We publish party games and sell them through toy chains, which list their autumn range once a year and drop a game that draws returns. We need the centrepiece for a dare game: a life-size moving hand that walks about on its fingertips, turns as it goes, stops without warning and points its index finger at one player. Players are eight and over.

The hand must be able to pick anyone round the table, so it has to turn fully within one long walk. The pointing must be clear from across the table. Children will grab a walking finger, push on the raised one and press the hand down. None of this may damage it. It runs on the same cells as the rest of our range, which the family changes at home.

The maker is a toy firm with its own moulding, printing, decorating, soldering and assembly lines. It has regular suppliers of tools, turned, pressed and wire parts, textiles, electronics, motors, fasteners and packaging.

| Need | Target or limit |
|---|---|
| Yearly volume | 100,000 |
| Size on its fingertips, also while pointing | at most 240 long, 190 wide, 180 mm high |
| Mass with cells | at most 350 g |
| Supply | three AA cells (IEC LR6, 14.5 x 50.5 mm), 4.5 V |
| Length of a walk | unpredictable, between 3 and 25 s |
| Full turn on the table | within 20 s of walking |
| Pointing | within 1 s of stopping; finger rises by 30 degrees or more |
| Push on any fingertip | 4 N without damage |
| Walking finger held fast | no damage, and it walks on when released |
| Standards | EN 71-1, EN 62115 |

## Design

**What the walk asks for**

At 350 g the hand weighs 3.4 N, so a 4 N push on one fingertip exceeds its whole weight. I use 4 N as the load case for each leg. A held finger is the second case: something must give before the gears do.

The hand needs three supports at every moment, and the index can't be one of them. The thumb is part of the body and always stands. The little finger also stays down and swings fore and aft like an oar, which turns the hand round its thumb. The middle and ring fingers take turns as the third leg.

Positions below are measured from the wrist's end toward the fingertips.

**Main choices**

| Choice | Alternative | Why it loses |
|---|---|---|
| Two fingers in turn as third leg | ring finger alone | on its return stroke the hand drops onto the index |
| One motor: forward walks, reverse points | a motor for each | 17 g more, and a second reduction, bridge and pair of wires |
| Cells flat across the wrist | cells upright | the 56 mm bay would end at the gearbox, which begins 57 mm from the wrist's end, and leave no room behind it for the main board |
| Three moving index joints | root joint only | the end segment hangs about 70 degrees below level; a 35 degree lift still aims it at the table |
| Four gear stages | three of 34:12 | about 32 mN m at the crank even at stall, against 52 needed |

**Legs from one crank**

The crank pin has a 4 mm throw. The ring finger is the front end of a link that slides and rocks on a guide peg 31 mm from the crank, with its tip 80 to 88 mm from the peg. The tip therefore runs round a closed loop. A 4 N load across it asks most when the crank pin is nearest the peg: 4 x 88/27 x 4 = 52 mN m.

The middle finger is worked by an eccentric of 1.6 mm throw, set 210 degrees from the crank pin, through a rod on a 16.5 mm arm. Its tip is about 93 mm from the pivot: 4 x 93/16.5 x 1.6 = 36 mN m.

A short link from the ring finger's link swings the little finger through a 6.6 mm lever. A 4 N push fore or aft on that finger's tip puts 4 x 60/6.6 = 36 N in the link and asks up to about 36 x 0.9 x 4 = 130 mN m of the crank. That is more than the drive should pass, so walking against such a push must make it slip. A push that turns the crank back ends on the click described below, with 130/8.3 = 16 N on its leaf, whose buckling load is still to be worked out. The finger's 3 mm steel shaft overhangs its bracket. With 4 N at 28.6 mm the bending stress is 114/2.65 = 43 MPa. At the finger's flats, with 240 N mm of twist, it comes to about 150 MPa, half the yield of cold-drawn C10C.

**Motor and gears**

A bought 130-size motor turns at 12,500 rpm on 6 V, so about 9,400 on 4.5 V. It stalls at 2.6 mN m and gives 1 mN m at 5,800 rpm. The reduction is 40/12 x (34/12)³ = 76, so the crank makes 77 rpm, or 1.3 strides a second. I count on two thirds of the torque getting through.

| Axis | Needs | Gets |
|---|---|---|
| Walking crank | about 37 mN m to walk, estimated; 52 at 4 N on the ring tip; about 130 at 4 N on the little finger's, where it slips | 1 x 76 x 2/3 - 11 = 40 at 5,800 rpm; 120 at stall, limited to about 70 |
| Pointing cam | about 3 mN m, estimated | 11, where its clutch slips |

Teeth are module 0.5. At 70 mN m the last mesh carries 70/8.5 = 8.2 N, about 26 MPa at the tooth root (form factor 0.25), against acetal's 65 or so at yield; walking gives 14, against about 25 in fatigue. The pinions have 12 teeth and a profile shift of 0.3 against undercut.

**Changing from walking to pointing**

The last walking gear is loose on the crank shaft. A 7 N spring holds its five face teeth in those of a nylon hub. Steep flanks drive forward and jump near 70 mN m when a finger is held. Shallow ramps slip in reverse at about 13 mN m, while a sprung click on a six-toothed wheel stops the crank from turning back.

The cam is driven through a slip clutch: 8 N x 0.25 x 5.25 mm = 11 mN m. Walking holds the cam on one stop, and reversing carries it half a turn to the other. Both stops lie within 6 degrees of dead centre, so a load on the finger has only about 0.3 mm of leverage on the cam. No position switch is needed.

The cam rocks a lever with two links. One lifts the index at its root and the other straightens the middle joint. A third link, inside the finger, works the end joint.

**Pieces and processes**

At 100,000 a year nearly every shape is moulded. Fingers are hollow, so each is split along its seam and screwed. Body walls are 1.8 mm and finger walls 1.5 mm.

| Pieces | Material | Process |
|---|---|---|
| Body shells, finger halves, wrist cap, door, button, switch knob, little finger's bracket | ABS, green | injection moulding |
| Gearbox halves, guide plate | ABS, white | injection moulding |
| Gears, cam, eccentric, star wheel, click, links, rod, finger carriers, little finger's lever | acetal | injection moulding |
| Pawl hub, clutch disc, pointing lever | PA6, to run against acetal | injection moulding |
| Five fingertip pads | TPE | injection moulding |
| First, crank and little-finger shafts | C10C steel, nickelled | cold heading |
| Cam shaft | C10C steel, nickelled | cut and knurled |
| Cell contacts | DC01 steel, nickelled | stamping |
| Springs | spring steel | coiling |
| Two boards | FR4 | etched and assembled |

Bought parts are the motor, two capacitors, two switches, two 2 mm dowel pins as gear axles, a washer, a brass insert, 40 screws and the three cells.

**Power and wires in the wrist**

The bay takes three cells at 14.8 mm pitch under a door with two tabs and one captive screw. At each plus end the contact's pip lies 0.1 to 0.15 mm behind plastic ribs, so the nub reaches it but the flat end of a reversed cell doesn't. The contact's 0.15 mm of play in its groove can use that up, so the pip must be lower.

The main board sits behind the bay, and its controller picks a walk of 4 to 22 s. Seven soldered wires join contacts, switches, board and motor. The motor pair passes a cleat on the gearbox that keeps it off the cam, and has slack for lifting the cap. No wire enters a finger.

**Putting it together**

1. Load one gearbox half with shafts, gears, motor and the middle finger's carrier, and close it.
2. Add the outside gears, star wheel, links and the little finger on its bracket.
3. Lay this in the back shell and fix it with two long screws at the lugs and one at the bracket.
4. Close the index segments, then the middle and ring fingers round their tongues.
5. Seat the wired wrist cap in its groove and close the palm with seven screws.
6. Put in the cells and close the door.

Flats time the crank parts and the little finger, so they fit one way only. The family opens only the battery door; repair starts with the seven palm screws.

**Check against the brief**

| Target | Verdict |
|---|---|
| 100,000 a year | moulding met: 400 a day allow 72 s a shot in one shift, against about 30 needed; assembly to be timed |
| 240 x 190 x 180 mm | met: about 215 x 165 x 150 while pointing |
| 350 g | 315 g estimated; to be weighed |
| Three AA cells, 4.5 V | met: three take 43.5 of the bay's 44.6 mm, and 50.5 of the 54 between contacts |
| Walk of 3 to 25 s | met: 4 to 22 s |
| Full turn in 20 s | to be tested: an estimated 17 degrees a stride gives 17 s |
| Pointing within 1 s | 0.4 s at 77 rpm; to be tested on tired cells |
| Finger rises 30 degrees | about 35 estimated; to be tested, also for sight across the table |
| 4 N on a fingertip | to be tested; the raised index can't stay up under 4 N. Its middle joint asks 4 x 74/7 = 42 N of a link that is bowed by 19 mm, which bends and lets the finger fold down. It must spring back unharmed: the full 42 N would mean 42 x 19/4.8 = 166 MPa, far over acetal's yield, so the joint's faces must meet first, at a link stress to be worked out |
| Held finger | to be tested; the ratchet opens at about 70 of the 120 mN m at stall |
| Hand pressed down | not shown; the buyer must name the force, and the legs be worked out for it |
| EN 71-1, EN 62115 | to be tested |

**Weak spots still open**

- The slip clutch rubs during the whole walk, so its wear needs a life test.
- The model still reverses for half a second, only a quarter more than the cam needs at 77 rpm, and weak cells could leave the finger short. It must become 0.9 s, so that a cam slowed to 180/0.9/6 = 33 rpm still arrives within the 1 s allowed. Cells too weak for 33 rpm still may leave it short, so the controller must refuse to walk on them. Clutch and ratchet will slip a little longer at each pointing.
- The index clears the table by little more than 1 mm, by estimate. Play in the stretch link's eyes alone lets the tip, 44 mm ahead of the middle joint, sag 0.23 x 44/12 = 0.8 mm, and the other joints add to that, so it must rest higher.
- Nothing senses the table's edge, so the hand can fall. It needs a sensor, or the buyer must say whether a rimmed board will do.

design.py (build123d, millimetres) builds the pieces and their assembly, and ends with product, the parts list, where each made piece names the folder of its shop programs. Part 1 of 3:

FILE: design.py
"""A toy that walks on its fingertips, stops, and points at a player.

x runs from the thumb to the little finger, y from the back of the hand to the palm, z from the wrist to the fingertips.
Places in the mechanism are (y, z), places on the shells (x, z)."""
import functools
import math
from itertools import pairwise

from build123d import *


# ---- Moulding
WALL = 1.8  # body shells
THIN = 1.5  # fingers
DRAFT, DEEP_DRAFT = 1.0, 0.7
PLAY = 0.25  # on moulded pivots
LEAD, FUNNEL = 0.3, 0.6  # lead-ins of bores and pegs, and of the seats that are entered blind
LIP, LIP_HEIGHT = 0.9, 1.2  # stepped seam of the body shells

# ---- Screws: diameter, length, pilot, clearance hole, well
SHELL_SCREW = (2.6, 8, 2.05, 2.9, 5.5)
LUG_SCREW = (2.6, 20, 2.05, 2.9, 5.5)  # it reaches through the step of a tall boss
SMALL_SCREW = (2.0, 6, 1.6, 2.3, 4.6)
SHORT_SCREW = (2.0, 5, 1.6, 2.3, 4.6)
WASHER_D, WASHER_T = 6.0, 0.5  # flange of the washer-head screws
WELL_FLOOR, SMALL_BOSS, RIB = 1.6, 4.2, 1.1

# ---- Body: ribs that fan from the wrist over the knuckles into the thumb. Each gives the seam on the thumb side (x, y, z),
# its middle (x, z), the seam on the other side (x, y, z), and the y of the back and of the palm at the six inner stations.
STATIONS = (0, 0.004, 0.07, 0.22, 0.4, 0.6, 0.78, 0.93, 0.996, 1)
BODY_RIBS = (
    ((-43, 0, 0), (0, 0), (43, 0, 0), (-24, -35, -40, -40, -35, -24), (24, 35, 40, 40, 35, 24)),
    ((-42, 0, 4), (0, 4), (42, 0, 4), (-24, -35, -39, -39, -35, -24), (24, 35, 39, 39, 35, 24)),
    ((-40, 2, 12), (0, 12), (40, 1, 12), (-25, -34, -37, -37, -34, -25), (25, 34, 37, 37, 34, 25)),
    ((-37, 6, 20), (0, 22), (36, 3, 23), (-25, -33, -36, -35, -30, -24), (27, 33, 36, 36, 32, 24)),
    ((-35, 8, 30), (0, 33), (34, 3, 35), (-23, -32, -35, -33, -28, -17), (26, 31, 35, 35, 31, 21)),
    ((-36, 9, 38), (0, 43), (34, 3, 46), (-21, -33, -35, -33, -25, -16), (22, 30, 34, 34, 30, 21)),
    ((-38, 8, 45), (1, 53), (38, 4, 61), (-20, -35, -38, -33, -27, -24), (21, 29, 33, 33, 30, 22)),
    ((-41, 7, 51), (2, 62), (44, 6, 77), (-19, -39, -41, -34, -32, -28), (20, 29, 31, 32, 27, 18)),
    ((-44, 6, 56), (4, 69), (49, 11, 90), (-20, -43, -43, -36, -36, -19), (20, 28, 30, 29, 21, 20)),
    ((-46, 5, 59), (4, 76), (51, 13, 110), (-19, -46, -45, -41, -38, -6), (20, 27, 29, 22, 18, 24)),
    ((-48, 4, 62), (-1, 82), (39, 1, 115), (-19, -47, -49, -46, -41, -15), (20, 25, 26, 16, 8, 20)),
    ((-50, 4, 66), (-8, 85), (23, -22, 113), (-19, -45, -53, -48, -47, -38), (18, 24, 22, 14, 2, -5)),
    ((-51, 4, 68), (-16, 86), (7, -38, 114), (-17, -40, -54, -53, -48, -47), (16, 23, 21, 12, 3, -21)),
    ((-53, 3, 72), (-25, 85), (-16, -43, 115), (-14, -33, -50, -59, -58, -51), (14, 21, 22, 14, 0, -14)),
    ((-55, 3, 75), (-34, 85), (-33, -46, 113), (-10, -24, -38, -54, -63, -61), (12, 18, 21, 17, 2, -19)),
    ((-58, 3, 80), (-41, 87), (-35, -28, 103), (-8, -14, -20, -28, -35, -38), (10, 14, 16, 15, 8, -8)),
    ((-62, 3, 85), (-49, 91), (-40, -5, 96), (-5, -9, -11, -11, -11, -10), (10, 12, 13, 12, 9, 4)),
    ((-67, 5, 91), (-57, 96), (-50, 3, 99), (-2, -5, -6, -6, -4, -1), (11, 14, 15, 14, 12, 9)),
    ((-74, 9, 99), (-63, 104), (-53, 7, 108), (0, -4, -6, -5, -3, 0), (16, 19, 19, 18, 16, 13)),
    ((-75, 13, 108), (-66, 112), (-58, 11, 116), (6, 3, 1, 1, 3, 6), (20, 23, 24, 24, 21, 17)),
    ((-80, 19, 116), (-70, 120), (-60, 16, 125), (12, 9, 8, 8, 9, 11), (26, 30, 31, 31, 29, 24)),
    ((-82, 21, 124), (-73, 127), (-64, 19, 130), (14, 12, 10, 10, 11, 13), (27, 30, 32, 32, 29, 25)),
    ((-79, 21, 132), (-73, 132), (-67, 21, 132), (17, 15, 15, 15, 15, 17), (25, 27, 27, 27, 27, 25)),
    ((-75, 21, 133), (-73, 133), (-71, 21, 133), (20, 19, 19, 19, 19, 20), (22, 23, 23, 23, 23, 22)),
)
# Tendons, knuckles and folds: height, half width, course
TENDONS = ((2.2, 4, ((-11, 52), (-16, 68), (-20, 84))), (2.6, 3.5, ((0, 52), (3, 70), (6, 86))), (2.4, 3.5, ((11, 54), (18, 70), (24, 86))),
           (1.6, 3.5, ((23, 60), (33, 74))), (1.5, 5, ((5, 87), (6, 90))), (4.5, 7, ((37, 91), (39, 96))), (1.5, 4.5, ((-67, 104), (-60, 107))))
PALM_FOLDS = ((1.5, 5, ((-12, 74), (-18, 86), (-19, 97), (-18, 104))), (1.5, 3.5, ((-2, 78), (-4, 90), (-4, 102))), (-0.9, 3.5, ((4, 84), (4, 93), (5, 104))),
              (-1.2, 3, ((-33, 92), (-31, 97))), (-1.0, 4, ((-22, 44), (0, 48), (20, 46))))
KNUCKLE_WAVES = ((-4.2, 6, ((15, 114), (16, 114))), (-3.5, 3.5, ((34, 114), (35, 114))), (1.5, 3.5, ((41, 113), (42, 113))))  # of the rim between the fingers
# Stitched scars: course and number of stitches
SCARS = ((((22, 29), (13, 20), (1, 16), (-13, 16), (-25, 12)), 18), (((-18, 62), (-27, 65), (-35, 74)), 8), (((32, 69), (25, 62), (15, 57)), 8),
         (((-55, 93), (-60.5, 95), (-66, 99)), 6))
FINGER_SCAR = (((3, -6.5), (4.5, 0), (3, 6.5)), 6)
SCAR_WIDTH, STITCH, CREASE_D, RELIEF = 1.5, (3.2, 0.5, 0.75), 1.2, 0.4  # a stitch's radius, the thread's, and its height
THUMB_NAIL = ((-71, 123), 108, 13, 12)  # centre, heading, length, width
THUMB_CREASES, THUMB_FOLDS = ((-64, 105), 118), (((-62, 102.5), 118, 15, -1.2),)
THUMB_PAD = ((-73.7, 26.1, 130.6), (-0.1, 0.62, 0.78))  # point of the skin, and its normal

# Shell screws: place, and the y at which the boss of the back shell meets the well of the palm
SHELL_JOINTS = (((-35.5, 87), -11), ((-5, 108.5), -30), ((12, 108.5), -27.5), ((41.3, 107.3), 10.5), ((31, 22), 6), ((-32, 23), 9.5), ((-64.5, 109.5), 13))
SHELL_PINS = (((-31.5, 48), 10), ((28, 49), 10), ((22.5, 106), -14))
BOSS_D, PIN_D, CORE_DEPTH = 4.8, 2.0, 22  # the deepest pilot
LITTLE_FACE = 47  # x of the flat under the little finger
WRIST_RIM = (39, 35.7, -5, 2)  # half axes of the opening, and the z of its faces
WRIST_RIB = (38.8, 35.5, 3.3, 5.6)
WRIST_DISH = 0.5  # of the end face

# ---- Walking fingers, each in its own frame: x along it, y toward the palm side. Rows: x, z and y of the seam, half width,
# depth of the back, depth of the palm side.
ROUND = (0.6, 0.88, 1, 1, 0.88, 0.6)  # share of the depth at the six stations
ROOT_LEAN = 6  # of the root face on the palm side; lean gives it on the back
FINGER_SEAT = 4.6  # of a screw's head over the seam
FINGER_TILT = 43  # of the middle and ring fingers' chords, about x
MIDDLE = dict(
    root=(8, -51, 103), splay=11, lean=38, start=0.5, wells=((16, -3.5, -8.5), (61, -0.5, -6)), knuckles=(29, 60), folds=(29, 56.5), nail=(77.5, 0.5, 13, 12),
    pad=((79.9, 13.0, 0.5), (0.45, 0.89, 0)), blade=(4.5, 7.5), slot=94,
    rows=((-9, 0.5, 5, 10.5, 12, 12), (-6, 0.5, 3, 10.5, 12, 12), (0, 0, 0.5, 10.5, 12, 12), (5, 0, -2, 10, 11.5, 11.5), (10, -0.5, -5.5, 9, 11, 10.5),
          (15, -1, -8.5, 8.5, 10.5, 10.5), (20, -1.5, -12, 9, 10.5, 11), (25, -2, -15, 10.5, 13.5, 12.5), (30, -2, -16.5, 10.5, 14, 11), (35, -2, -15.5, 9, 11, 9),
          (40, -1.5, -14, 8, 8.5, 8.5), (45, -1.5, -11.5, 7.5, 8.5, 8), (50, -1, -9.5, 8.5, 9.5, 9), (55, -1, -8, 10, 11, 10.5), (60, -1, -6.5, 10.5, 14, 11.5),
          (65, -0.5, -3, 8.5, 12.5, 10), (70, 0, 1, 9.5, 11, 11), (75, 0.5, 3, 10, 11, 11.5), (80, 0.5, 4, 9, 9, 10), (83.5, 0.5, 4, 7, 7, 7.5),
          (85.5, 0.5, 4, 5, 5, 5), (86, 0.5, 4, 1.5, 1.5, 1.5)))
RING = dict(
    root=(32, -30, 102), splay=34, lean=20, start=2, wells=((16, -5, -9), (55.5, -2, -8.5)), knuckles=(27.5, 54), folds=(27, 51), nail=(73.5, 0, 13, 12),
    pad=((76.2, 9.8, 0.5), (0.48, 0.88, 0)), blade=(28.8, 31.8), slot=91,
    rows=((-9, 1, 5, 11, 12.5, 12), (-6, 0.5, 3, 11, 12.5, 12), (0, 0, 0.5, 11, 12, 12), (5, -0.5, -2, 10, 12, 11.5), (10, -1.5, -5, 9.5, 11, 11),
          (14, -2, -8, 9, 10.5, 10.5), (19, -2.5, -11, 9.5, 11, 11), (24, -3.5, -14, 10.5, 13.5, 12.5), (28, -3.5, -14.5, 11, 14, 11), (33, -3.5, -14.5, 9, 10, 9),
          (38, -3.5, -13, 8, 8.5, 8.5), (43, -3, -12, 8, 8.5, 8), (48, -3, -11, 9, 9.5, 9.5), (52, -3, -10.5, 10.5, 12, 11), (57, -2.5, -8.5, 9.5, 14, 11),
          (62, -1, -4.5, 9, 11, 10), (66, -1, -2.5, 10, 11, 11), (71, 0, 0, 10, 11, 11.5), (76, 0, 0.5, 9, 9, 10), (79.5, 0, 0.5, 7, 7, 7.5),
          (81.5, 0, 0.5, 5, 5, 5), (82, 0, 0.5, 1.5, 1.5, 1.5)))
LITTLE = dict(
    root=(LITTLE_FACE + 0.6, 3, 97), rake=40, wells=((35, 0, -19.5),), knuckles=(20, 37), folds=(20, 40.5), nail=(54.5, 0, 11, 10), pad=((62.5, -25.4, 1), (1, 0, 0.15)),
    rows=((-19, 0, -2.5, 1.5, 1.5, 1.5), (-18.5, 0, -2.5, 4.5, 3, 5), (-16, 0, -2.5, 7, 4.5, 8), (-12, 0, -2.5, 9.5, 6, 11), (-6, 0, -2.5, 11, 8.5, 13),
          (-1, 0, -2.5, 11, 11, 14), (4, 0, -3, 10.5, 12.5, 12), (10, 0, -6.5, 9.5, 11, 11.5), (15, 0, -10.5, 9, 11.5, 11), (20, 0, -13.5, 10, 12.5, 11.5),
          (26, 0, -15.5, 8.5, 9, 9), (31, 0, -18.5, 7.5, 8.5, 8.5), (36, 0, -20.5, 9, 11, 9.5), (41, 0, -22, 8.5, 9, 9), (46, 0, -24, 7.5, 8, 8),
          (52, 0, -25.5, 9, 9, 9), (57, 0, -25.5, 8.5, 8.5, 8.5), (60.5, 0, -25.5, 6.5, 6.5, 6.5), (62.5, 0, -25.5, 5, 5, 5), (63, 0, -25.5, 1.5, 1.5, 1.5)))
BLADE_TOP, BLADE_HOOK = ((-4, 8), (8, 2)), ((8, -9.5), (3.2, -9.5), (3.2, -5), (-4, -1.5))  # the tongue in a finger's root
PAD_D, PAD_DOME, PAD_WAIST, PAD_DEPTH, PAD_BARB = 10, 1.2, 5, 2.6, 6.4

# ---- Index finger, split along x = INDEX_X. Rows: back edge (y, z), palm edge (y, z), half width.
INDEX_X = -20
INDEX_ROWS = ((-39.5, 89.5, -38.5, 113.5, 11.5), (-44.5, 90, -43.5, 114, 11.5), (-52.5, 90, -51.5, 114, 11.5), (-61.5, 91, -60.5, 114, 11), (-71, 92, -69.5, 114, 10.5),
              (-80.5, 92, -77, 114.5, 10.5), (-88.5, 91, -81.5, 115, 11.5), (-96, 93, -84, 117, 12), (-100.5, 100, -87.5, 119, 10.5), (-104, 107, -92, 121, 9),
              (-108.5, 111.5, -96, 124.5, 9), (-115, 114, -99.5, 128.5, 10), (-121, 117.5, -102.5, 132, 11), (-122.5, 124, -104.5, 135, 10),
              (-124.5, 132, -106, 140, 9.5), (-127.5, 140, -108.5, 146.5, 10), (-129.5, 147, -111.5, 153, 9.5), (-129, 152, -114.5, 157, 8),
              (-127, 155, -117.5, 158, 5), (-124, 156.5, -121, 157.5, 1.5))
# Joints: pivot, slope of the joint's face, distance of that face from the pivot, swing
INDEX_ROOT = ((-46.5, 94), 20, 7.5, 15)
INDEX_KNUCKLE = ((-85.5, 96), 22, 4.8, 30)
INDEX_END = ((-114.5, 118.5), 56, 4.8, 24)
JOINT_GAP, TONGUE, HINGE_PEG = 0.6, (3.4, 4.3), 2.4  # the tongue's half width and radius
INDEX_SCREWS, INDEX_SEAT = ((-66, 99.5), (-98, 116), (-117.5, 142)), 4.8
INDEX_SLOT, INDEX_WINDOWS = 90.4, ((-16.5, 4.2), (-16.3, -4.2), (-15.5, -4.2))  # for the links
INDEX_DOWEL, SPIGOT = (-57.5, 96.5), 1.2  # and how far pegs and bosses enter the other half
INDEX_NAIL = ((-128, 147), 71, 13, 11)
INDEX_PAD = ((INDEX_X, -121.3, 157.2), (0, -0.2, 0.98))


def polar(start, length, angle):
    return (start[0] + length * math.cos(math.radians(angle)), start[1] + length * math.sin(math.radians(angle)))


def bearing(a, b):
    return math.degrees(math.atan2(b[1] - a[1], b[0] - a[0]))


# ---- Gear train, 76 
MODULE, SHIFT, BACKLASH = 0.5, 0.3, 0.12
PINION, WHEEL, FIRST_WHEEL, FACE = 12, 34, 40, 2.5
STAGE, FIRST_STAGE = MODULE * (PINION + WHEEL) / 2, MODULE * (PINION + FIRST_WHEEL) / 2
CRANK_AT = (8, 72)
TRAIN_ANGLE, TRAIN_FOLD = 184, 69  # at this fold each pinion clears the next wheel but one by 0.5
THIRD_AT = polar(CRANK_AT, STAGE, TRAIN_ANGLE)
SECOND_AT = polar(THIRD_AT, STAGE, TRAIN_ANGLE - 180 + TRAIN_FOLD)
FIRST_AT = polar(SECOND_AT, STAGE, TRAIN_ANGLE)
MOTOR_AT = polar(FIRST_AT, FIRST_STAGE, 113)
CAM_AT = polar(THIRD_AT, STAGE, 189)
SHAFT_D, CRANK_D, SHAFT_PLAY, GRIP = 2, 3, 0.15, 0.06  # bores are greased; hubs are pressed on flats, or on knurls, which are drawn plain
CRANK_FLAT, CRANK_JOURNAL, DISC_JOURNAL, HUB_FLOOR = 1, 5, 2.4, 0.8  # the flat from the axis; a shaft bottoms on the floor of a blind hub
SHAFT_BORE, AXLE_SEAT, PRESS_BORE = SHAFT_D + SHAFT_PLAY, SHAFT_D + 0.05, SHAFT_D - GRIP
SECOND_X, THIRD_X, OUTPUT_X, FIRST_WHEEL_X = -9.3, -5.8, -2.4, 22.3  # where each wheel's face begins
RATCHET_TEETH, RATCHET_R, RATCHET_RISE, RATCHET_FLANK, RATCHET_LAND, RATCHET_RAMP = 5, (4.5, 6.5), 0.5, 45, 6, 42  # land and ramp in degrees round the axis
WALK_X = OUTPUT_X + RATCHET_RISE
PAWL_X = WALK_X + FACE + RATCHET_RISE
CRANK_COLLAR, FIRST_COLLAR = (4.4, -9.8, -9), (3.2, SECOND_X + FACE + 0.5, SECOND_X + FACE + 1.5)  # diameter and faces
RATCHET_SPRING = dict(wire=0.5, outer=4.4, active_coils=5, free_length=10.4, fitted_length=WALK_X - CRANK_COLLAR[2])  # 7 N
CLUTCH_SPRING = dict(wire=0.5, outer=3.6, active_coils=5, free_length=8.1, fitted_length=6.1)  # 8 N: the dry clutch slips at 11 mN m, and the index asks 3
CLUTCH_WASHER = (2.2, 5, 0.3)  # ISO 7089 M2
CLUTCH_X = OUTPUT_X - CLUTCH_WASHER[2] - CLUTCH_SPRING["fitted_length"]
SLEEVE_D, POST_D = 4.4, 4.2
MOTOR_D, MOTOR_FLATS, MOTOR_LENGTH, MOTOR_CAP, MOTOR_BOSS, MOTOR_SHAFT, MOTOR_TAGS = 20.1, 15.1, 25, 5, 6.1, 8.2, 6.6  # 130 can
MOTOR_X = 16.45  # of its front face

# ---- Gearbox case
CASE_X, CASE_SEAM, CASE_WALL, CASE_FLOOR, CASE_CORNER = (-11.5, 18), 3.5, 1.4, 1.5, 6
CASE_OUTLINE = ((19.5, 60.5), (20.5, 79), (-8.2, 102.8), (-28.9, 102.8), (-27, 57.3))
CASE_BARRELS, BARREL_SEAT, BARREL_ENDS = ((22, 66), (-24.5, 56.9), (-27.6, 103.3)), 1, (18, 18, 8)  # the last is the short one between the front lugs
REAR_LUGS, LUG_Y, FRONT_LUG_Y, LUG_WIDTH = ((-3, 50.4), (12, 50.4)), (4, 6), (-32.2, -30.4), 8.2
SHAFT_START, CRANK_END, AXLE_LENGTH, DISC_END = -13.5, 28.1, 18, 5
SHAFT_END, CAM_SHAFT_END = FIRST_WHEEL_X + FACE - HUB_FLOOR, DISC_END - HUB_FLOOR
PLATE_X, PLATE_POSTS, PLATE_POST_D, CLICK_STUB = (26.4, 28.2), ((2, 89), (-16, 66)), 5.5, (-22, 64)
CLICK_LEAF = (1, 2.9)  # thickness and width
CLEAT_AT, CLEAT_D, CLEAT_HEIGHT = (-24.5, 80), 2.4, 3.2  # it keeps the motor's wires off the cam

# ---- Walking linkage. Thumb and little finger always stand, the middle and ring fingers take turns as the third leg, and the index stays
# clear of the table. The little finger rows, and each stride turns the hand 17 degrees round its thumb
PEG_D, EYE_R, END_PLAY = 4, 3.6, 0.15
THROW, CRANK_ANGLE = 4, 15
STAR_TEETH, STAR_R, STAR_X, STAR_ANGLE = 6, (6.8, 9), (19, 22.5), 256
CRANK_PIN = polar(CRANK_AT, THROW, CRANK_ANGLE)
FLAT_TURN = CRANK_ANGLE  # the flat of the crank shaft faces the crank pin, and times the eccentric to it
GUIDE_REACH = 31
GUIDE_AT = polar(CRANK_AT, GUIDE_REACH, 145)
LINK_ANGLE = bearing(CRANK_PIN, GUIDE_AT)
LINK_PIN = polar(CRANK_PIN, 9.5, LINK_ANGLE)
LITTLE_AT, LITTLE_PIN, LITTLE_SHAFT = (5, 99), (-1.6, 99), (3, 35.9, 57.9)  # the shaft's diameter and ends
LITTLE_HEAD, LEVER_FLATS, FINGER_FLATS = 5.4, (1.6, 2), (1, 1.25)  # unequal flats, from the axis: lever and finger fit one way only
LITTLE_KNURL = (LITTLE["root"][0] + FUNNEL, LITTLE_SHAFT[2] - FUNNEL)  # a cross knurl, 3.15 over its teeth, keeps the finger on the shaft
LITTLE_TURN = bearing(LITTLE_AT, LITTLE_PIN)
LITTLE_LINK_X, LITTLE_LEVER_X, BRACKET_X = (33.4, 35.6), (35.9, 38.4), (38.7, 44.4)
BRACKET_FOOT, FOOT_T, BRACKET_T = ((41, 88), 2), 2.5, 1.5  # the foot's screw, and the y of its seat
BRACKET_POCKET = (LITTLE_AT[1] - 0.4, 8.4)  # middle and length
MIDDLE_AT, MIDDLE_PIN, ROD_EYE_R = (-36, 98), (-35.2, 81.5), 3.3
ECCENTRIC_THROW, ECCENTRIC_ANGLE, ECCENTRIC_D, ROD_X = 1.6, CRANK_ANGLE + 210, 8.5, (7.9, 10.9)
ECCENTRIC_X, EAR_X = ROD_X[0] - 1.2, (7.65, 9.4)
ECCENTRIC = polar(CRANK_AT, ECCENTRIC_THROW, ECCENTRIC_ANGLE)

# ---- Pointing linkage. Its three joints together lift the line from the index's root to its tip by 35 degrees, to level
CAM_X, CAM_D, CAM_THROW, CAM_ANGLE, CAM_TRAVEL, CAM_PIN_D = (-15, -12.6), 13, 3.2, 286, 180, 3
CAM_LUG, CAM_STOP_R = 2.4, 8
CAM_PIN = polar(CAM_AT, CAM_THROW, CAM_ANGLE)
LEVER_AT, LEVER_X = (15, 78), (-17.9, -15.4)
LIFT_REAR, LIFT_FRONT, LIFT_X = (5, 62), (-37, 105), (-26.3, -23.8)
STRETCH_REAR, STRETCH_KNEE, STRETCH_FRONT, STRETCH_X = (9.5, 68), (-36, 108.2), (-87.5, 110), (-20.5, -18.3)
CARRIER_X = (-23.4, -20.9)
TIP_REAR, TIP_FRONT, TIP_X = (-92, 107), (-114, 131), (-22.8, -20.9)

# ---- Wrist cap. The bay takes three IEC LR6 (AA) cells, 14.5 x 50.5
CAP_Z, CAP_STEP, CAP_FLANGE = (0.9, 3.3), 2, (39.9, 36.8)
CELL_D, CELL_LENGTH, CELL_PITCH, CELL_Z = 14.3, 50.3, 14.8, 10
BAY_Y, BAY_LENGTH, BAY_WALL, BAY_FLOOR, BAY_CORNER = -1.5, 56, 1.3, 17.3, 5
BAY_WIDTH = 3 * CELL_PITCH + 0.2
DOOR = (57.4, 47, 1.3)
DOOR_SCREW, DOOR_SEAT, DOOR_TABS = (0, -29.3), 1.9, (-15, 15)
CAPTIVE_SCREW, DOOR_HOLE = (2, 8, 1.4, 3), 1.7  # diameter, length, waist and thread's length; the thread can't fall back through the hole
INSERT_D, INSERT_Z = 3, (6.3, 10.3)
LABEL_AT, LABEL, DATE_WHEELS, DATE_D = (0, 29), (13, 7), ((11.5, 28.5), (19, 27)), 5.5  # marks in the cap's face, without their lettering
CONTACT_T, CONTACT_HEIGHT, CONTACT_TAG, CONTACT_FOLD, CONTACT_HOLE = 0.5, 14.9, (3.4, 5), 2, 1.5
PIP_D, PIP_HEIGHT, CONTACT_RIB = 1.6, 1, (1.15, 1)  # a pip lies 0.15 behind the ribs, and a cell's nub is 1 high at least
CELL_SPRING = dict(wire=0.4, outer=4.6, active_coils=4, free_length=8.5, fitted_length=BAY_LENGTH - 2 * CONTACT_T - PIP_HEIGHT - CELL_LENGTH)
BUTTON_AT, BUTTON_SIZE, BUTTON_BOARD_Z, BUTTON_PLAY = (-34, 0), (6.4, 8.4), 8.9, 0.3
SWITCH_AT, SWITCH_Z, SWITCH_TRAVEL, SWITCH_EARS, SWITCH_LEVER, KNOB = (33.4, -2), 7.4, 3, 7.5, 3, (4.4, 4)
SWITCH_BODY, SWITCH_TAGS = (5.7, 10.6, 5), 2.8
TACT_W, TACT_H, TACT_TRAVEL = 6, 4.3, 0.25
BOARD_AT, BOARD_SIZE, BOARD_Z, BOARD_T = (10, -1.5), (22, 36), 23.5, 1.2
BOARD_HOLES = ((7.5, -14.5), (-7.5, 14.5))
BOARD_PADS = {"plus": (8.5, -8), "minus": (-8.5, 8.5), "motor 1": (-8.5, -15), "motor 2": (-4.5, -15), "start": (-8.5, 1.5), "ground": (-8.5, -2.5)}
BUTTON_BOARD = ((-3.7, -12.8), (-3.7, 17.5), (1.6, 17.5), (3.7, 6), (3.7, -6), (2.4, -12.8))
BUTTON_HOLES, BUTTON_PADS = ((-0.7, -9.6), (-0.7, 9.6)), ((-2.3, 15), (0.6, 15))
WIRE_D = 1.1


# ---- Sculpted skins. Their halves part along y: -1 is the back, 1 the palm side.
def blend(rows, count, crowd=0.0):
    """So many rows along the cubic B-spline that the given rows control, crowded toward its middle."""
    spans = len(rows) - 3
    knots, out = [0, 0, 0, *range(spans + 1), spans, spans, spans], []
    for i in range(count):
        t = spans * (i / (count - 1) + crowd * math.sin(math.tau * i / (count - 1)) / math.tau)
        k = min(int(t), spans - 1)
        near = list(rows[k:k + 4])
        for level in (1, 2, 3):
            for j in range(3, level - 1, -1):
                f = (t - knots[k + j]) / (knots[k + j + 4 - level] - knots[k + j])
                near[j] = [a + f * (b - a) for a, b in zip(near[j - 1], near[j])]
        out.append(near[3])
    return out


def distance_to(course, x, z):
    best = math.inf
    for (ax, az), (bx, bz) in pairwise(course):
        f = min(max(((x - ax) * (bx - ax) + (z - az) * (bz - az)) / ((bx - ax) ** 2 + (bz - az) ** 2), 0), 1)
        best = min(best, math.hypot(x - ax - f * (bx - ax), z - az - f * (bz - az)))
    return best


@functools.cache
def sections(ribs, side):
    """One half of a skin, as sections of points from seam to seam."""
    along, across, crowd, ridges, waves = (80, 41, 0.5, TENDONS if side < 0 else PALM_FOLDS, KNUCKLE_WAVES) if ribs is BODY_RIBS else (48, 15, 0, (), ())
    swell = lambda courses, x, z: sum(high * math.exp(-(distance_to(course, x, z) / wide) ** 2) for high, wide, course in courses)
    out = []
    for ax, ay, az, mx, mz, bx, by, bz, *depths in blend([[*a, *m, *b, *(back if side < 0 else palm)] for a, m, b, back, palm in ribs], along, crowd):
        heights, points = (ay, (ay + depths[0]) / 2, *depths, (by + depths[-1]) / 2, by), []
        for s, y in blend(list(zip(STATIONS, heights)), across):
            x, z = (a * (1 - s) * (1 - 2 * s) + 4 * m * s * (1 - s) + b * s * (2 * s - 1) for a, m, b in ((ax, mx, bx), (az, mz, bz)))
            points.append(Vector(x, y + swell(waves, x, z) + side * swell(ridges, x, z) * min(10 * s, 10 * (1 - s), 1), z))
        out.append(points)
    return out


def inward(grid, i, j, side):
    along = grid[min(i + 1, len(grid) - 1)][j] - grid[max(i - 1, 0)][j]
    across = grid[i][min(j + 1, len(grid[i]) - 1)] - grid[i][max(j - 1, 0)]
    hand = (grid[1][0] - grid[0][0]).cross(grid[0][-1] - grid[0][0]).Y
    return across.cross(along).normalized() * side * math.copysign(1, hand)


def seam_step(grid, i, side):
    """The points of the body's stepped seam, from each edge of a section inward."""
    out = []
    for j, other in ((0, -1), (-1, 0)):
        edge, chord = grid[i][j], grid[i][other] - grid[i][j]
        run = grid[min(i + 1, len(grid) - 1)][j] - grid[max(i - 1, 0)][j]
        square = Vector(run.Z, 0, -run.X).normalized() * (1 if j == 0 else -1)
        near_end = max(1 - min(i, len(grid) - 1 - i) / 4, 0)
        way = (square * (1 - near_end) + Vector(chord.X, 0, chord.Z).normalized() * near_end) * min(chord.length / 14, 1)
        land = edge + way * (LIP + (0.12 if side < 0 else 0))
        gap = Vector(0, 0.1 * (side > 0), 0)
        rise = Vector(0, (LIP_HEIGHT + (0 if side < 0 else 0.2)) * min(chord.length / 22, 1) ** 1.5, 0)
        out.append([edge, land + gap, land + rise + gap, edge + way * (WALL + 0.9) + rise])
    return out


@functools.cache
def skin(ribs, side, inset=0.0, past=0.0):
    """Half of a skin as a solid. With inset it lies that far inside; with past it runs that far beyond the seam."""
    body = ribs is BODY_RIBS
    grid, wires = sections(ribs, side), []
    for i, row in enumerate(grid):
        arc = [p + inward(grid, i, j, side) * inset for j, p in enumerate(row)] if inset else row
        if i in (0, len(grid) - 1):
            end = Plane(arc[len(arc) // 2], z_dir=(row[-1] - row[0]).cross(Vector(0, 1, 0)))
            arc = [p.project_to_plane(end) for p in arc]
        rims = [[p, p - Vector(0, side * past, 0)] for p in (arc[0], arc[-1])] if past else seam_step(grid, i, side) if body else [[], []]
        if body:
            (a, b), spots = (rim[-1] for rim in rims), [arc[round(f * (len(arc) - 1))] for f in (0.36, 0.5, 0.64)]
            across = [Vector(p.X, a.Y + (b.Y - a.Y) * f, p.Z) for p, f in zip(spots, (0.12, 0.5, 0.88))]
            rims = [rims[0] + across[:2], rims[1] + across[2:]]
        lines = [[Edge.make_line(p, q) for p, q in pairwise(rim)] for rim in (rims[0][::-1], rims[1])]
        wires.append(Wire([*lines[0], Edge.make_spline(arc, parameters=list(range(len(arc)))), *lines[1]]))
    sheet = Shell.make_loft(wires)
    seams = [next(e for e in sheet.edges() if e.distance_to(wires[9] @ k) < 1e-4) for k in (0, 1)]
    ends = [Face(Wire([*wire.edges(), Edge.make_line(wire @ 1, wire @ 0)])) for wire in (wires[0], wires[-1])]
    return Solid(Shell([*sheet.faces(), Face.make_surface_from_curves(*(e if e.is_forward else Edge(e.wrapped.Reversed()) for e in seams)), *ends]))


def finger_ribs(finger):
    return tuple(((x, y, z - wide), (x, z), (x, y, z + wide), tuple(y - back * f for f in ROUND), tuple(y + palm * f for f in ROUND)) for x, z, y, wide, back, palm in finger["rows"])


INDEX_RIBS = tuple(((-by, 0, bz), (-(by + py) / 2, (bz + pz) / 2), (-py, 0, pz), tuple(-wide * f for f in ROUND), tuple(wide * f for f in ROUND)) for by, bz, py, pz, wide in INDEX_ROWS)
INDEX_PLACE = Pos(INDEX_X, 0, 0) * Rot(0, 0, -90)


def finger_place(finger):
    if finger is LITTLE:
        return Pos(finger["root"]) * Rot(-finger["rake"], 0, 0) * Plane((0, 0, 0), x_dir=(0, 0, 1), z_dir=(0, -1, 0)).location
    return Pos(finger["root"]) * Rot(90 - FINGER_TILT, 0, 0) * Rot(0, finger["splay"] - 90, 0)


# ---- Features
def taper(at, way, d, length, draft):
    """A round pin of diameter d at its foot, which narrows along its way."""
    place, tip = Plane(at, z_dir=way), d / 2 - length * math.tan(math.radians(draft))
    return Solid.make_cone(d / 2, tip, length, place) if draft else Solid.make_cylinder(d / 2, length, place)


def along_x(at, d, x0, x1, draft=0.0):
    return taper((x0, *at), (x1 - x0, 0, 0), d, abs(x1 - x0), draft)


def along_y(at, d, y0, y1, draft=0.0):
    return taper((at[0], y0, at[1]), (0, y1 - y0, 0), d, abs(y1 - y0), draft)


def along_z(at, d, z0, z1, draft=0.0):
    return taper((*at, z0), (0, 0, z1 - z0), d, abs(z1 - z0), draft)


def mouth(at, way, d, lead=LEAD):
    """The lead-in of a hole that runs that way from a face."""
    return Solid.make_cone(d / 2 + lead, d / 2 - 0.2, lead + 0.2, Plane(at, z_dir=way))


def socket(at, d, x0, x1, lead=LEAD, draft=0.0):
    """A hole along x with a lead-in at x0."""
    return [along_x(at, d, x0, x1, draft), mouth((x0, *at), (x1 - x0, 0, 0), d, lead)]


def peg_x(at, d, x0, x1, draft=0.0):
    """A pin along x with a lead-in at x1."""
    pin = along_x(at, d, x0, x1, draft)
    return pin.chamfer(LEAD, None, [pin.edges().filter_by(GeomType.CIRCLE).sort_by(Axis.X)[-1 if x1 > x0 else 0]])


def pilot(screw, at, way, depth):
    """The hole in which a screw cuts its thread, from its mouth."""
    return taper(at, way, screw[2] + 0.08, depth, DEEP_DRAFT)


def block(xs, ys, zs):
    return Solid.make_box(max(xs) - min(xs), max(ys) - min(ys), max(zs) - min(zs), Plane((min(xs), min(ys), min(zs))))


def drafted(face, way, angle):
    solid = Solid.extrude(face, way)
    walls = [f for f in solid.faces() if abs(f.normal_at().dot(way.normalized())) < 0.01]
    return solid.draft(walls, Plane(face.center(), z_dir=way), angle)


def prism(sketch, plane, start, end, draft=0.0):
    """A sketch drawn on a plane and extruded from one height over it to another."""
    faces, way = (plane.offset(start) * sketch).faces(), plane.z_dir * (end - start)
    if draft:
        return [drafted(f if f.normal_at().dot(way) > 0 else -f, way, draft) for f in faces]
    return [Solid.extrude(f, way) for f in faces]


def plate(sketch, x0, x1, draft=0.0):
    return prism(sketch, Plane.YZ, x0, x1, draft)


def upright(sketch, y0, y1, draft=0.0):
    return prism(sketch, Plane.XZ, -y0, -y1, draft)


def wedge(at, heading, length, thick, y0, y1):
    """A rib along y that is thick at y1 and gains draft toward y0."""
    grow = abs(y1 - y0) * math.tan(math.radians(0.5))
    return upright(rounded(at, heading, length + 2 * grow, thick + 2 * grow, 0), y0, y1, 0.5)[0]


def cut(*solids):
    add([s for item in solids for s in (item if isinstance(item, list) else [item])], mode=Mode.SUBTRACT)


def outline(*points, radius=0):
    with BuildSketch() as sketch:
        Polygon(*(points if sum(a[0] * b[1] - a[1] * b[0] for a, b in pairwise((*points, points[0]))) > 0 else points[::-1]), align=None)
        if radius:
            fillet(sketch.vertices(), radius)
    return sketch.sketch


def rounded(at, heading, length, width, radius):
    with BuildSketch() as sketch, Locations(at):
        RectangleRounded(length, width, radius, rotation=heading) if radius else Rectangle(length, width, rotation=heading)
    return sketch.sketch


def strap(*eyes):
    """A link's outline: circles (place, radius), each joined to the next by its two tangents."""
    with BuildSketch() as sketch:
        for (a, ra), (b, rb) in pairwise(eyes):
            way, spread = bearing(a, b), math.degrees(math.acos((ra - rb) / math.dist(a, b)))
            with BuildLine():
                rear = ThreePointArc(*(polar(a, ra, way + k) for k in (spread, 180, -spread)))
                front = ThreePointArc(*(polar(b, rb, way + k) for k in (-spread, 0, spread)))
                Line(rear @ 1, front @ 0)
                Line(front @ 1, rear @ 0)
            make_face()
    return sketch.sketch


def oval(a, b):
    """The wrist's outline, with half axes a and b."""
    half = sections(BODY_RIBS, 1)[0][::4]
    points = [(p.X * a / half[-1].X, p.Y * b / half[len(half) // 2].Y) for p in half]
    with BuildSketch() as sketch:
        with BuildLine():
            Spline(*points[::-1], *((x, -y) for x, y in points[1:-1]), periodic=True)
        make_face()
    return sketch.sketch


def common(solid, *tools):
    return [s for tool in tools for s in solid.intersect(tool).solids()]


def on_skin(ribs, side, at):
    """The plane that touches a skin over a place (x, z)."""
    grid = sections(ribs, side)
    _, i, j = min((math.dist(at, (p.X, p.Z)), i, j) for i, row in enumerate(grid) for j, p in enumerate(row))
    p, n = grid[i][j], -inward(grid, i, j, side)
    return Plane((at[0], p.Y - (n.X * (at[0] - p.X) + n.Z * (at[1] - p.Z)) / n.Y, at[1]), z_dir=n)


def bead(points, d):
    path = Edge.make_spline(points)
    return Solid.sweep(Face(Wire.make_circle(d / 2, Plane(path @ 0, z_dir=path % 0))), path)


def scar(ribs, course, stitches):
    """A raised seam on the back, and the stitches that arch over it."""
    plan, (arch, thread, high) = Edge.make_spline([(*p, 0) for p in course]), STITCH
    spots = [on_skin(ribs, -1, tuple(plan @ (k / stitches))[:2]) for k in range(stitches + 1)]
    hoops = [Plane((a.origin + b.origin) / 2 + a.z_dir * (high - thread - arch), x_dir=a.z_dir, z_dir=(b.origin - a.origin).project_to_plane(Plane((0, 0, 0), z_dir=a.z_dir))) for a, b in pairwise(spots)]
    return [bead([p.offset(-0.3).origin for p in spots[::2]], SCAR_WIDTH), *(hoop.location * Rot(0, 0, -50) * Solid.make_torus(arch, thread, major_angle=100) for hoop in hoops)]


def crease(ribs, side, at, heading, width, bow):
    """A bowed groove across a knuckle, which runs out at its ends."""
    spots = [(polar(polar(at, bow * (1 - f * f), heading), f * width / 2, heading + 90), f) for f in (-1, -0.7, -0.35, 0, 0.35, 0.7, 1)]
    return bead([on_skin(ribs, side, spot).offset(0.15 + 0.2 * f ** 4).origin for spot, f in spots], CREASE_D)


def wrinkles(ribs, at, heading):
    return [crease(ribs, -1, polar(at, step, heading), heading, 10, step / 2 + 0.2) for step in (-2.2, 0, 2.2)]


def pad_place(pad):
    return Plane(Vector(pad[0]) - Vector(pad[1]).normalized() * PAD_DEPTH, z_dir=pad[1]).location * Rot(0, 0, 40)


def pad_seat(pad, on_seam=False):
    """The waisted hole that a pad snaps into, and the boss round it, or the wall if the seam runs through it."""
    r = PAD_WAIST / 2
    seat = outline((0, -1.6), (r + 1.8, -1.6), (r, 0), (PAD_D / 2 + 0.1, PAD_DEPTH - 1.1), (PAD_D / 2 + 4.1, PAD_DEPTH + 2.9), (0, PAD_DEPTH + 2.9))
    boss = outline((0, -1), *([(r + 8, -0.7), (r + 8, 2.2)] if on_seam else [(r + 2, -1), (r + 5.5, 2.2)]), (0, 2.2))
    return [pad_place(pad) * Solid.revolve((Plane.XZ * shape).face(), 360, Axis.Z) for shape in (seat, boss)]


@functools.cache
def teeth(count, shift):
    """An involute wheel's outline, with a tooth on the x axis."""
    pitch = MODULE * count / 2
    base, tip, root = pitch * math.cos(math.radians(20)), pitch + MODULE * (1 + shift), pitch - MODULE * (1.25 - shift)
    involute = lambda r: math.tan(a := math.acos(min(base / r, 1))) - a
    thick = MODULE * (math.pi / 2 + 2 * shift * math.tan(math.radians(20))) - BACKLASH / 2
    half = lambda r: math.degrees(thick / (2 * pitch) + involute(pitch) - involute(r))
    low = max(base, root)
    spot = lambda k, r, side: polar((0, 0), r, 360 * k / count + side * half(r))
    edges = []
    for k in range(count):
        edges += [Edge.make_three_point_arc(*(spot(k, r, side) for r in (low, (low + tip) / 2, tip))) for side in (-1, 1)]
        edges += [Edge.make_line(spot(k, root, side), spot(k, low, side)) for side in (-1, 1) if low > root]
        edges += [Edge.make_line(spot(k, tip, -1), spot(k, tip, 1)), Edge.make_line(spot(k, root, 1), spot(k + 1, root, -1))]
    with BuildSketch() as sketch:
        add(Face(Wire.combine(edges)[0]))
    return sketch.sketch


def saw_wheel(at, count, radii, phase, land):
    """Ratchet teeth whose steep flanks face the lower angle."""
    step = 360 / count
    return outline(*(polar(at, r, phase + k * step + turn) for k in range(count) for r, turn in ((radii[0], 0), (radii[1], 0), (radii[1], land), (radii[0], step - land))))


def link_peg(at, back, foot, xs):
    """A peg on a plate between back and foot for a link between xs, with a shoulder and a pilot for the washer-head screw."""
    near, far = sorted(xs, key=lambda x: abs(x - foot))
    way = math.copysign(1, far - near)
    add([along_x(at, PEG_D + 1.2, near - way * END_PLAY, foot, -DRAFT), peg_x(at, PEG_D + 0.04, near - way * END_PLAY, far + way * END_PLAY, DRAFT)])
    deep = abs(far - back) > 12
    cut(pilot(SHORT_SCREW, (far + way * END_PLAY, *at), (-way, 0, 0), 6 if deep else abs(far - back) + 1), [along_x(at, 2.6, back, far - way * 7.1, DRAFT)] * deep)


def flat_link(shape, xs, *eyes, d=PEG_D + PLAY):
    add(plate(shape, *xs))
    cut([along_x(at, d, xs[0] - 1, xs[1] + 1) for at in eyes])


def disc(at, d):
    with BuildSketch() as sketch, Locations(at):
        Circle(d / 2)
    return sketch.sketch


def flatted(d, flats, grip=0.0):
    """A shaft's section with a flat toward +x, and one opposite if two are given. With grip, the bore that is pressed on it."""
    near, far = (*flats, d)[:2]
    return disc((0, 0), d - grip) & rounded(((near - far) / 2, 0), 0, near + far - grip, 2 * d, 0)


def keyed_bore(place, d, flats, depth, grip=GRIP):
    """A press bore on flats along the z of a place. Its round part has a lead-in; at the flats its face meets the shaft's shoulder."""
    flare = common(mouth((0, 0, 0), (0, 0, 1), d - grip), *prism(flatted(d + 1, flats, grip), Plane.XY, 0, depth))
    return [place * s for s in (*prism(flatted(d, flats, grip), Plane.XY, 0, depth), *flare)]


def on_axle(at, x, turn=0):
    """The place of a piece whose own z is an axle of the mechanism."""
    return Plane.YZ.offset(x).location * Pos(*at) * Rot(0, 0, turn)


# ---- Body shells
def in_joint(joint, *points):
    """Points of an index joint, given along the finger and toward its back."""
    return [polar(polar(joint[0], a, 180 - joint[1]), d, 270 - joint[1]) for a, d in points]


def root_flats(depth):
    """What is taken off the body for the index and little fingers, reaching depth further in."""
    face, (y, lean) = INDEX_ROOT[2] - JOINT_GAP - depth, (10, 25 * math.tan(math.radians(DRAFT)))
    index = outline(*in_joint(INDEX_ROOT, (face, -28), (30, -28), (30, 15), (face, 15)))
    x = LITTLE_FACE - depth
    little = outline((x - lean, y - 25), (x, y), (x - lean, y + 25), (x + 15, y + 25), (x + 15, y - 25))
    return plate(index, INDEX_X - 22, INDEX_X + 22) + prism(little, Plane.XY, 65, 125)


def root_slots(grow=0.0):
    """The slots, open to the seam, through which the fingers are worked."""
    slots = [((CARRIER_X[0] - 0.7, STRETCH_X[1] + 0.7), INDEX_SLOT, -70), *(((f["blade"][0] - 0.8, f["blade"][1] + 0.8), f["slot"], -60) for f in (MIDDLE, RING))]
    return [s for (x0, x1), z, y in slots for s in upright(outline((x0 - grow, z - grow), (x1 + grow, z - grow), (x1 + grow, 122), (x0 - grow, 122)), y, y + 55, -0.5)] + \
        plate(strap((LITTLE_AT, 2 + grow), (polar(LITTLE_AT, 30, 0), 2.5 + grow)), LITTLE_FACE - 4, LITTLE_FACE + 3)


def wrist_rings(side):
    """The rim and the rib that hold the cap between them."""
    return [upright(outline((-60, low), (60, low), (60, high), (-60, high)), side * 45, -side * 48, 0.6)[0].cut(*prism(oval(a, b), Plane.XY, -10, 10)) for a, b, low, high in (WRIST_RIM, WRIST_RIB)]


def wrist_dish():
    a, b = WRIST_RIM[:2]
    return Solid.make_loft([(Pos(0, 0, z) * oval(a + grow, b + grow)).wire() for grow, z in ((10, -WRIST_DISH - 0.1), (-1, WRIST_DISH + 0.1))], ruled=True)


def shell_wells():
    return [along_y(at, SHELL_SCREW[4] - 0.2, y + WELL_FLOOR, 45, -DEEP_DRAFT) for at, y in SHELL_JOINTS]


def shell_room(side, *fittings):
    with BuildPart() as room:
        add(skin(BODY_RIBS, side, WALL, 45))
        cut(root_flats(WALL), wrist_rings(side), *fittings)
    return room.part


def shell_posts(side, posts):
    """Posts cut off inside the shell's wall."""
    return common(skin(BODY_RIBS, side, WALL * 0.6, 45).cut(*root_flats(WALL * 0.6)), *posts)


def boss_core(at, y, step=0):
    """The hole in a boss of the back shell: down to the wall, or as far as a core pin reaches. In a tall boss the pilot begins under a wider step."""
    skin_plane = on_skin(BODY_RIBS, -1, at)
    depth = min(y - step - skin_plane.origin.Y - (WALL + 0.8) / abs(skin_plane.z_dir.Y), CORE_DEPTH)
    return [pilot(SHELL_SCREW, (at[0], y - step, at[1]), (0, -1, 0), depth), *([along_y(at, LUG_SCREW[3] + 0.2, y, y - step, 0.5)] if step else [])]


def make_back_shell():
    bosses = [*SHELL_JOINTS, BRACKET_FOOT]
    posts = [along_y(at, BOSS_D, y, -62, -DEEP_DRAFT) for at, y in bosses] + [along_y(at, BOSS_D - 0.4, y, -62, -DEEP_DRAFT) for at, y in SHELL_PINS]
    posts += [along_y(at, BOSS_D + 0.3, LUG_Y[0], -62, -0.5) for at in REAR_LUGS]
    ribs = [wedge((x, z - 3), 90, 6, RIB, -45, LUG_Y[0] - 8) for x, z in REAR_LUGS]
    ribs += [wedge((x, z - 3.6), 90, 4, RIB, -58, FRONT_LUG_Y[0]) for (x, z), _ in SHELL_JOINTS[1:3]]  # the gearbox's front lugs bear on these
    ribs += [wedge((x + math.copysign(4, x), z), 0, 8, RIB, -45, -3) for (x, z), _ in SHELL_PINS[:2]]
    ribs += [wedge((x + math.copysign(4, x), z), 0, 5, RIB, -45, y - 4) for (x, z), y in SHELL_JOINTS[4:6]]
    # A wall ties the post of the little finger's bracket to the corner boss, and its key takes the bracket's thrust
    (x, z), y = BRACKET_FOOT
    corner = SHELL_JOINTS[3][0]
    ribs += [wedge((corner[0], (z + corner[1]) / 2), 90, corner[1] - z, RIB, -30, y - 0.05), wedge((x + 4, z), 0, 8, RIB, -30, y - 2)]
    key = wedge((corner[0], BRACKET_POCKET[0]), 90, BRACKET_POCKET[1] - 0.3, RIB - 0.1, y - 0.5, y + 1.2)
    with BuildPart() as shell:
        add(skin(BODY_RIBS, -1))
        cut(root_flats(0), wrist_dish(), wrinkles(BODY_RIBS, *THUMB_CREASES))
        add(nail(BODY_RIBS[-9:], -1, upright(rounded(*THUMB_NAIL, 4), 0, 17.5)[0]))
        cut(shell_room(-1))
        add([*shell_posts(-1, posts + ribs), key])
        cut(root_slots(), *(boss_core(at, y) for at, y in (*bosses, *SHELL_PINS)), *(boss_core(at, LUG_Y[0], LUG_SCREW[1] - SHELL_SCREW[1]) for at in REAR_LUGS))
        add([s for course, count in SCARS for s in scar(BODY_RIBS, course, count)])
    return shell.part


def make_palm_shell():
    seat, boss = pad_seat(THUMB_PAD)
    posts = [along_y(at, SHELL_SCREW[4] + 2.2, y, 45, -DEEP_DRAFT) for at, y in SHELL_JOINTS] + [along_y(at, 3.4, y + 0.2, 45, -DEEP_DRAFT) for at, y in SHELL_PINS]
    with BuildPart() as shell:
        add(skin(BODY_RIBS, 1))
        cut(root_flats(0), wrist_dish(), [crease(BODY_RIBS, 1, *fold) for fold in THUMB_FOLDS])
        cut(shell_room(1, boss))
        add(shell_posts(1, posts) + [along_y(at, PIN_D, y + 1, y - 3, DRAFT) for at, y in SHELL_PINS])
        cut(shell_wells(), seat, [along_y(at, SHELL_SCREW[3], y - 1, y + WELL_FLOOR + 1) for at, y in SHELL_JOINTS])
    return shell.part


def nail(ribs, side, stock):
    """A fingernail: what stands of the stock just over the skin."""
    return common(skin(ribs, side, -RELIEF, 8), stock)[0]


# ---- Walking fingers
def root_cut(finger, side, depth):
    """What lies behind a finger's root face, reaching depth into the finger."""
    if finger is LITTLE:
        return block((-30, 40), (-depth, 20), (-20, 20))
    lean = finger["lean"] if side < 0 else ROOT_LEAN
    at = polar((finger["start"], 0), depth, -lean)
    return prism(outline(polar(at, 70, 90 - lean), polar(at, -70, 90 - lean), (-70, -70), (-70, 70)), Plane.XY, -38, 38)[0]


def blade_origin(finger):
    """Where the tongue's plane meets the finger's root face."""
    (x, *root), splay = finger["root"], math.radians(finger["splay"])
    return polar(root, (finger["start"] - (sum(finger["blade"]) / 2 - x) * math.sin(splay)) / math.cos(splay), 180 - FINGER_TILT)


def in_blade(finger, *points):
    return [polar(polar(blade_origin(finger), a, 180 - FINGER_TILT), h, 90 - FINGER_TILT) for a, h in points]


def blade_plane(finger):
    """The plane square to a finger's line of draw: x as in the hand, -y along the finger."""
    return Plane((0, *blade_origin(finger)), x_dir=(1, 0, 0), z_dir=(0, *polar((0, 0), 1, 90 - FINGER_TILT)))


def blade_slab(finger, grow=0.0, length=12, draft=0.0, side=1):
    """The tongue's thickness, cranked to the finger's splay."""
    x0, x1, shift = finger["blade"][0] - grow, finger["blade"][1] + grow, (length + 1) * math.tan(math.radians(finger["splay"]))
    plan = outline((x0, 8), (x1, 8), (x1, 1), (x1 + shift, -length), (x0 + shift, -length), (x0, 1))
    return prism(plan, blade_plane(finger), -side * 20, side * 20, draft)[0]


def blade(finger):
    return common(blade_slab(finger), plate(outline(*in_blade(finger, *BLADE_TOP, *BLADE_HOOK)), 0, 50)[0])[0]


def blade_socket(finger, side, grow=0.0):
    """The tongue's room in one half of its finger."""
    edge = [(a + 0.05 * (a > 5), h + side * (0.03 + grow)) for a, h in (BLADE_TOP if side > 0 else BLADE_HOOK[::-1])]
    shape = outline(*in_blade(finger, *edge, (edge[-1][0], -side * 15), (edge[0][0], -side * 15)))
    return finger_place(finger).inverse() * common(blade_slab(finger, 0.35 / math.cos(math.radians(finger["splay"])) + grow, draft=0.6, side=side), plate(shape, 0, 50)[0])[0]


def finger_wells(finger, grow=0.0):
    return [along_y((x, z), SMALL_SCREW[4] + grow, y + FINGER_SEAT - grow / 2, y + 25, -DRAFT) for x, z, y in finger["wells"]]


def little_pivot():
    spot = (finger_place(LITTLE).inverse() * Pos(0, *LITTLE_AT)).position
    return spot.X, spot.Z


def finger_room(finger, side):
    with BuildPart() as room:
        add(skin(finger_ribs(finger), side, THIN, 8))
        if side > 0 or finger is LITTLE:
            cut(root_cut(finger, side, THIN), pad_seat(finger["pad"], finger is LITTLE)[1])
        else:
            cut(wedge((finger["start"] + THIN / 2, 0), 0, THIN - 0.2, 30, -20, 12))  # the end wall stands square to the seam under a hood
        if finger is not LITTLE:
            socket = blade_slab(finger, -0.6 if side > 0 else 1.4, 7.5 if side > 0 else 9.5, -0.5, side)
            cut((finger_place(finger).inverse() * socket).cut(block((-30, finger["start"] + 0.7), (-30, 30), (-30, 30))))
    return room.part

def finger_half(finger, side):
    ribs, wells, meet = finger_ribs(finger), finger["wells"], FINGER_SEAT - WELL_FLOOR
    posts = [along_y((x, z), SMALL_SCREW[4] + 2.2 if side > 0 else SMALL_BOSS, y + meet, y + side * 25, -DRAFT) for x, z, y in wells]
    knuckles = [(x, min(finger["rows"], key=lambda row: abs(row[0] - x))[1]) for x in finger["knuckles" if side < 0 else "folds"]]
    if finger is LITTLE:
        posts.append(along_y(little_pivot(), 6, -5.5, side * 25, -DRAFT))
    with BuildPart() as half:
        add(skin(ribs, side))
        cut(root_cut(finger, side, 0), [s for x, z in knuckles for s in (wrinkles(ribs, (x + 1, z), 0) if side < 0 else [crease(ribs, 1, (x, z), 0, 15, -1.5)])])
        if side < 0:
            x, z, length, width = finger["nail"]
            add([nail(ribs, side, upright(rounded((x, z), 0, length, width, 4), -50, finger["rows"][-1][2] - 3.5)[0]), *(scar(ribs, *FINGER_SCAR) if finger is MIDDLE else [])])
        cut(finger_room(finger, side))
        add(common(skin(ribs, side, THIN * 0.6, 8).cut(root_cut(finger, side, THIN / 2)), *posts))
        if finger is LITTLE:
            seat = finger_place(finger).inverse() * on_axle(LITTLE_AT, finger["root"][0], LITTLE_TURN)
            cut(keyed_bore(seat, LITTLE_SHAFT[0], FINGER_FLATS, LITTLE_SHAFT[2] + 0.4 - finger["root"][0], GRIP / 2))
        else:
            cut(blade_socket(finger, side))
        if side > 0:
            cut(finger_wells(finger), [along_y((x, z), SMALL_SCREW[3], y + meet - 1, y + FINGER_SEAT + 1) for x, z, y in wells])
        else:
            cut([pilot(SMALL_SCREW, (x, y + meet, z), (0, -1, 0), 7) for x, z, y in wells])
        if side > 0 or finger is LITTLE:
            cut(pad_seat(finger["pad"])[0])
    return half.part


def make_middle_back():
    return finger_half(MIDDLE, -1)


def make_middle_palm():
    return finger_half(MIDDLE, 1)


def make_ring_back():
    return finger_half(RING, -1)


def make_ring_palm():
    return finger_half(RING, 1)


def make_little_back():
    return finger_half(LITTLE, -1)


def make_little_palm():
    return finger_half(LITTLE, 1)


def make_pad():
    r = PAD_WAIST / 2
    with BuildPart() as pad:
        with BuildSketch(Plane.XZ):
            with BuildLine():
                rim = (PAD_D / 2, PAD_DEPTH - 0.6)
                Polyline((0, PAD_DEPTH + PAD_DOME), (0, -1.9), (r - 0.4, -1.9), (PAD_BARB / 2, -1.1), (PAD_BARB / 2, -0.65), (r - 0.05, 0), (PAD_D / 2, PAD_DEPTH - 1.15), rim)
                TangentArc((0, PAD_DEPTH + PAD_DOME), rim, tangent=(1, 0))
            make_face()
        revolve(axis=Axis.Z)
    return pad.part


# ---- Index finger: three segments k from the root. Side 1 is the half with the screw's well, toward the middle finger.
INDEX_JOINTS = (INDEX_ROOT, INDEX_KNUCKLE, INDEX_END)


def index_ends(k, side, depth):
    """What lies beyond the two ends of a segment, reaching depth into it. The back of each joint is bevelled by its swing."""
    joint = INDEX_JOINTS[k]
    face, bevel = joint[2] + depth, math.tan(math.radians(joint[3] + 1)) * 15 * (k == 0)
    cuts = [outline(*in_joint(joint, (face, -90), *[(face, 0)] * (k == 0), (face + bevel, 15), (-130, 15), (-130, -90)))]
    if k < 2:
        joint = INDEX_JOINTS[k + 1]
        face, swing = joint[2] - JOINT_GAP - depth, math.radians(joint[3] + 2)
        corner = -joint[2] * math.tan(swing / 2)
        cuts.append(outline(*in_joint(joint, (face, -70), (face, corner), (face - 20 * math.sin(swing), corner + 20 * math.cos(swing)), (90, 15), (90, -70))))
    return [s for shape in cuts for s in plate(shape, INDEX_X - side, INDEX_X + side * 20, -0.6)]


def index_slots(k, side, grow=0.0):
    """The windows in the ends of a segment for links, carrier and tongue."""
    joint, palm, back = INDEX_JOINTS[k], INDEX_WINDOWS[k][0] - grow, INDEX_WINDOWS[k][1] + grow
    shapes = [outline(*in_joint(joint, *((joint[2] + a, d) for a, d in ((-1, palm), (THIN + 1.5, palm), (THIN + 1.5, back), (-1, back)))))]
    if k < 2:
        palm, rear = INDEX_WINDOWS[k + 1][0] + 0.5 - grow, -TONGUE[1] - 0.4 - grow
        shapes.append(outline(*in_joint(INDEX_JOINTS[k + 1], (0, palm), (7, palm), (7, 12), (rear, 12), (rear, -TONGUE[1]))))
    return [s for shape in shapes for s in plate(shape, INDEX_X - side * 0.5, INDEX_X + side * (TONGUE[0] + PLAY + grow), 0.6)]


def index_well(k, grow=0.0):
    return along_x(INDEX_SCREWS[k], SMALL_SCREW[4] + grow, INDEX_X + INDEX_SEAT - grow / 2, INDEX_X + 20, -0.5)


def index_wrinkles(k, side):
    """The grooves over the back of a knuckle, which cross the seam."""
    rows = sections(INDEX_RIBS, side)
    nearest = lambda a: min(rows, key=lambda row: math.dist((-row[0].X, row[0].Z), in_joint(INDEX_JOINTS[k], (a, 4))[0]))
    courses = [[p - inward(rows, rows.index(row), j, side) * (0.15 + 0.04 * j * j) for j, p in enumerate(row[:4])] for row in map(nearest, (8.5, 11.5))]
    return [INDEX_PLACE * bead([course[0] - Vector(0, side, 0), *course], CREASE_D) for course in courses]


def index_room(k, side):
    with BuildPart() as room:
        add(INDEX_PLACE * skin(INDEX_RIBS, side, THIN, 8))
        cut(index_ends(k, side, THIN), block((INDEX_X - side * 0.5, INDEX_X - side * 20), (-150, 0), (70, 180)), pad_seat(INDEX_PAD, True)[1:] if k == 2 else [])
    return room.part


def tip_keeper():
    """The rib that stands before the tip link's rear peg over its whole travel, and keeps the eye on it"""
    way = bearing(STRETCH_FRONT, TIP_REAR) - INDEX_KNUCKLE[3] / 2
    return plate(rounded(polar(STRETCH_FRONT, 4.2, way), way, 8.4, RIB, 0), TIP_X[0] - 0.9, INDEX_X - 20, -0.5)
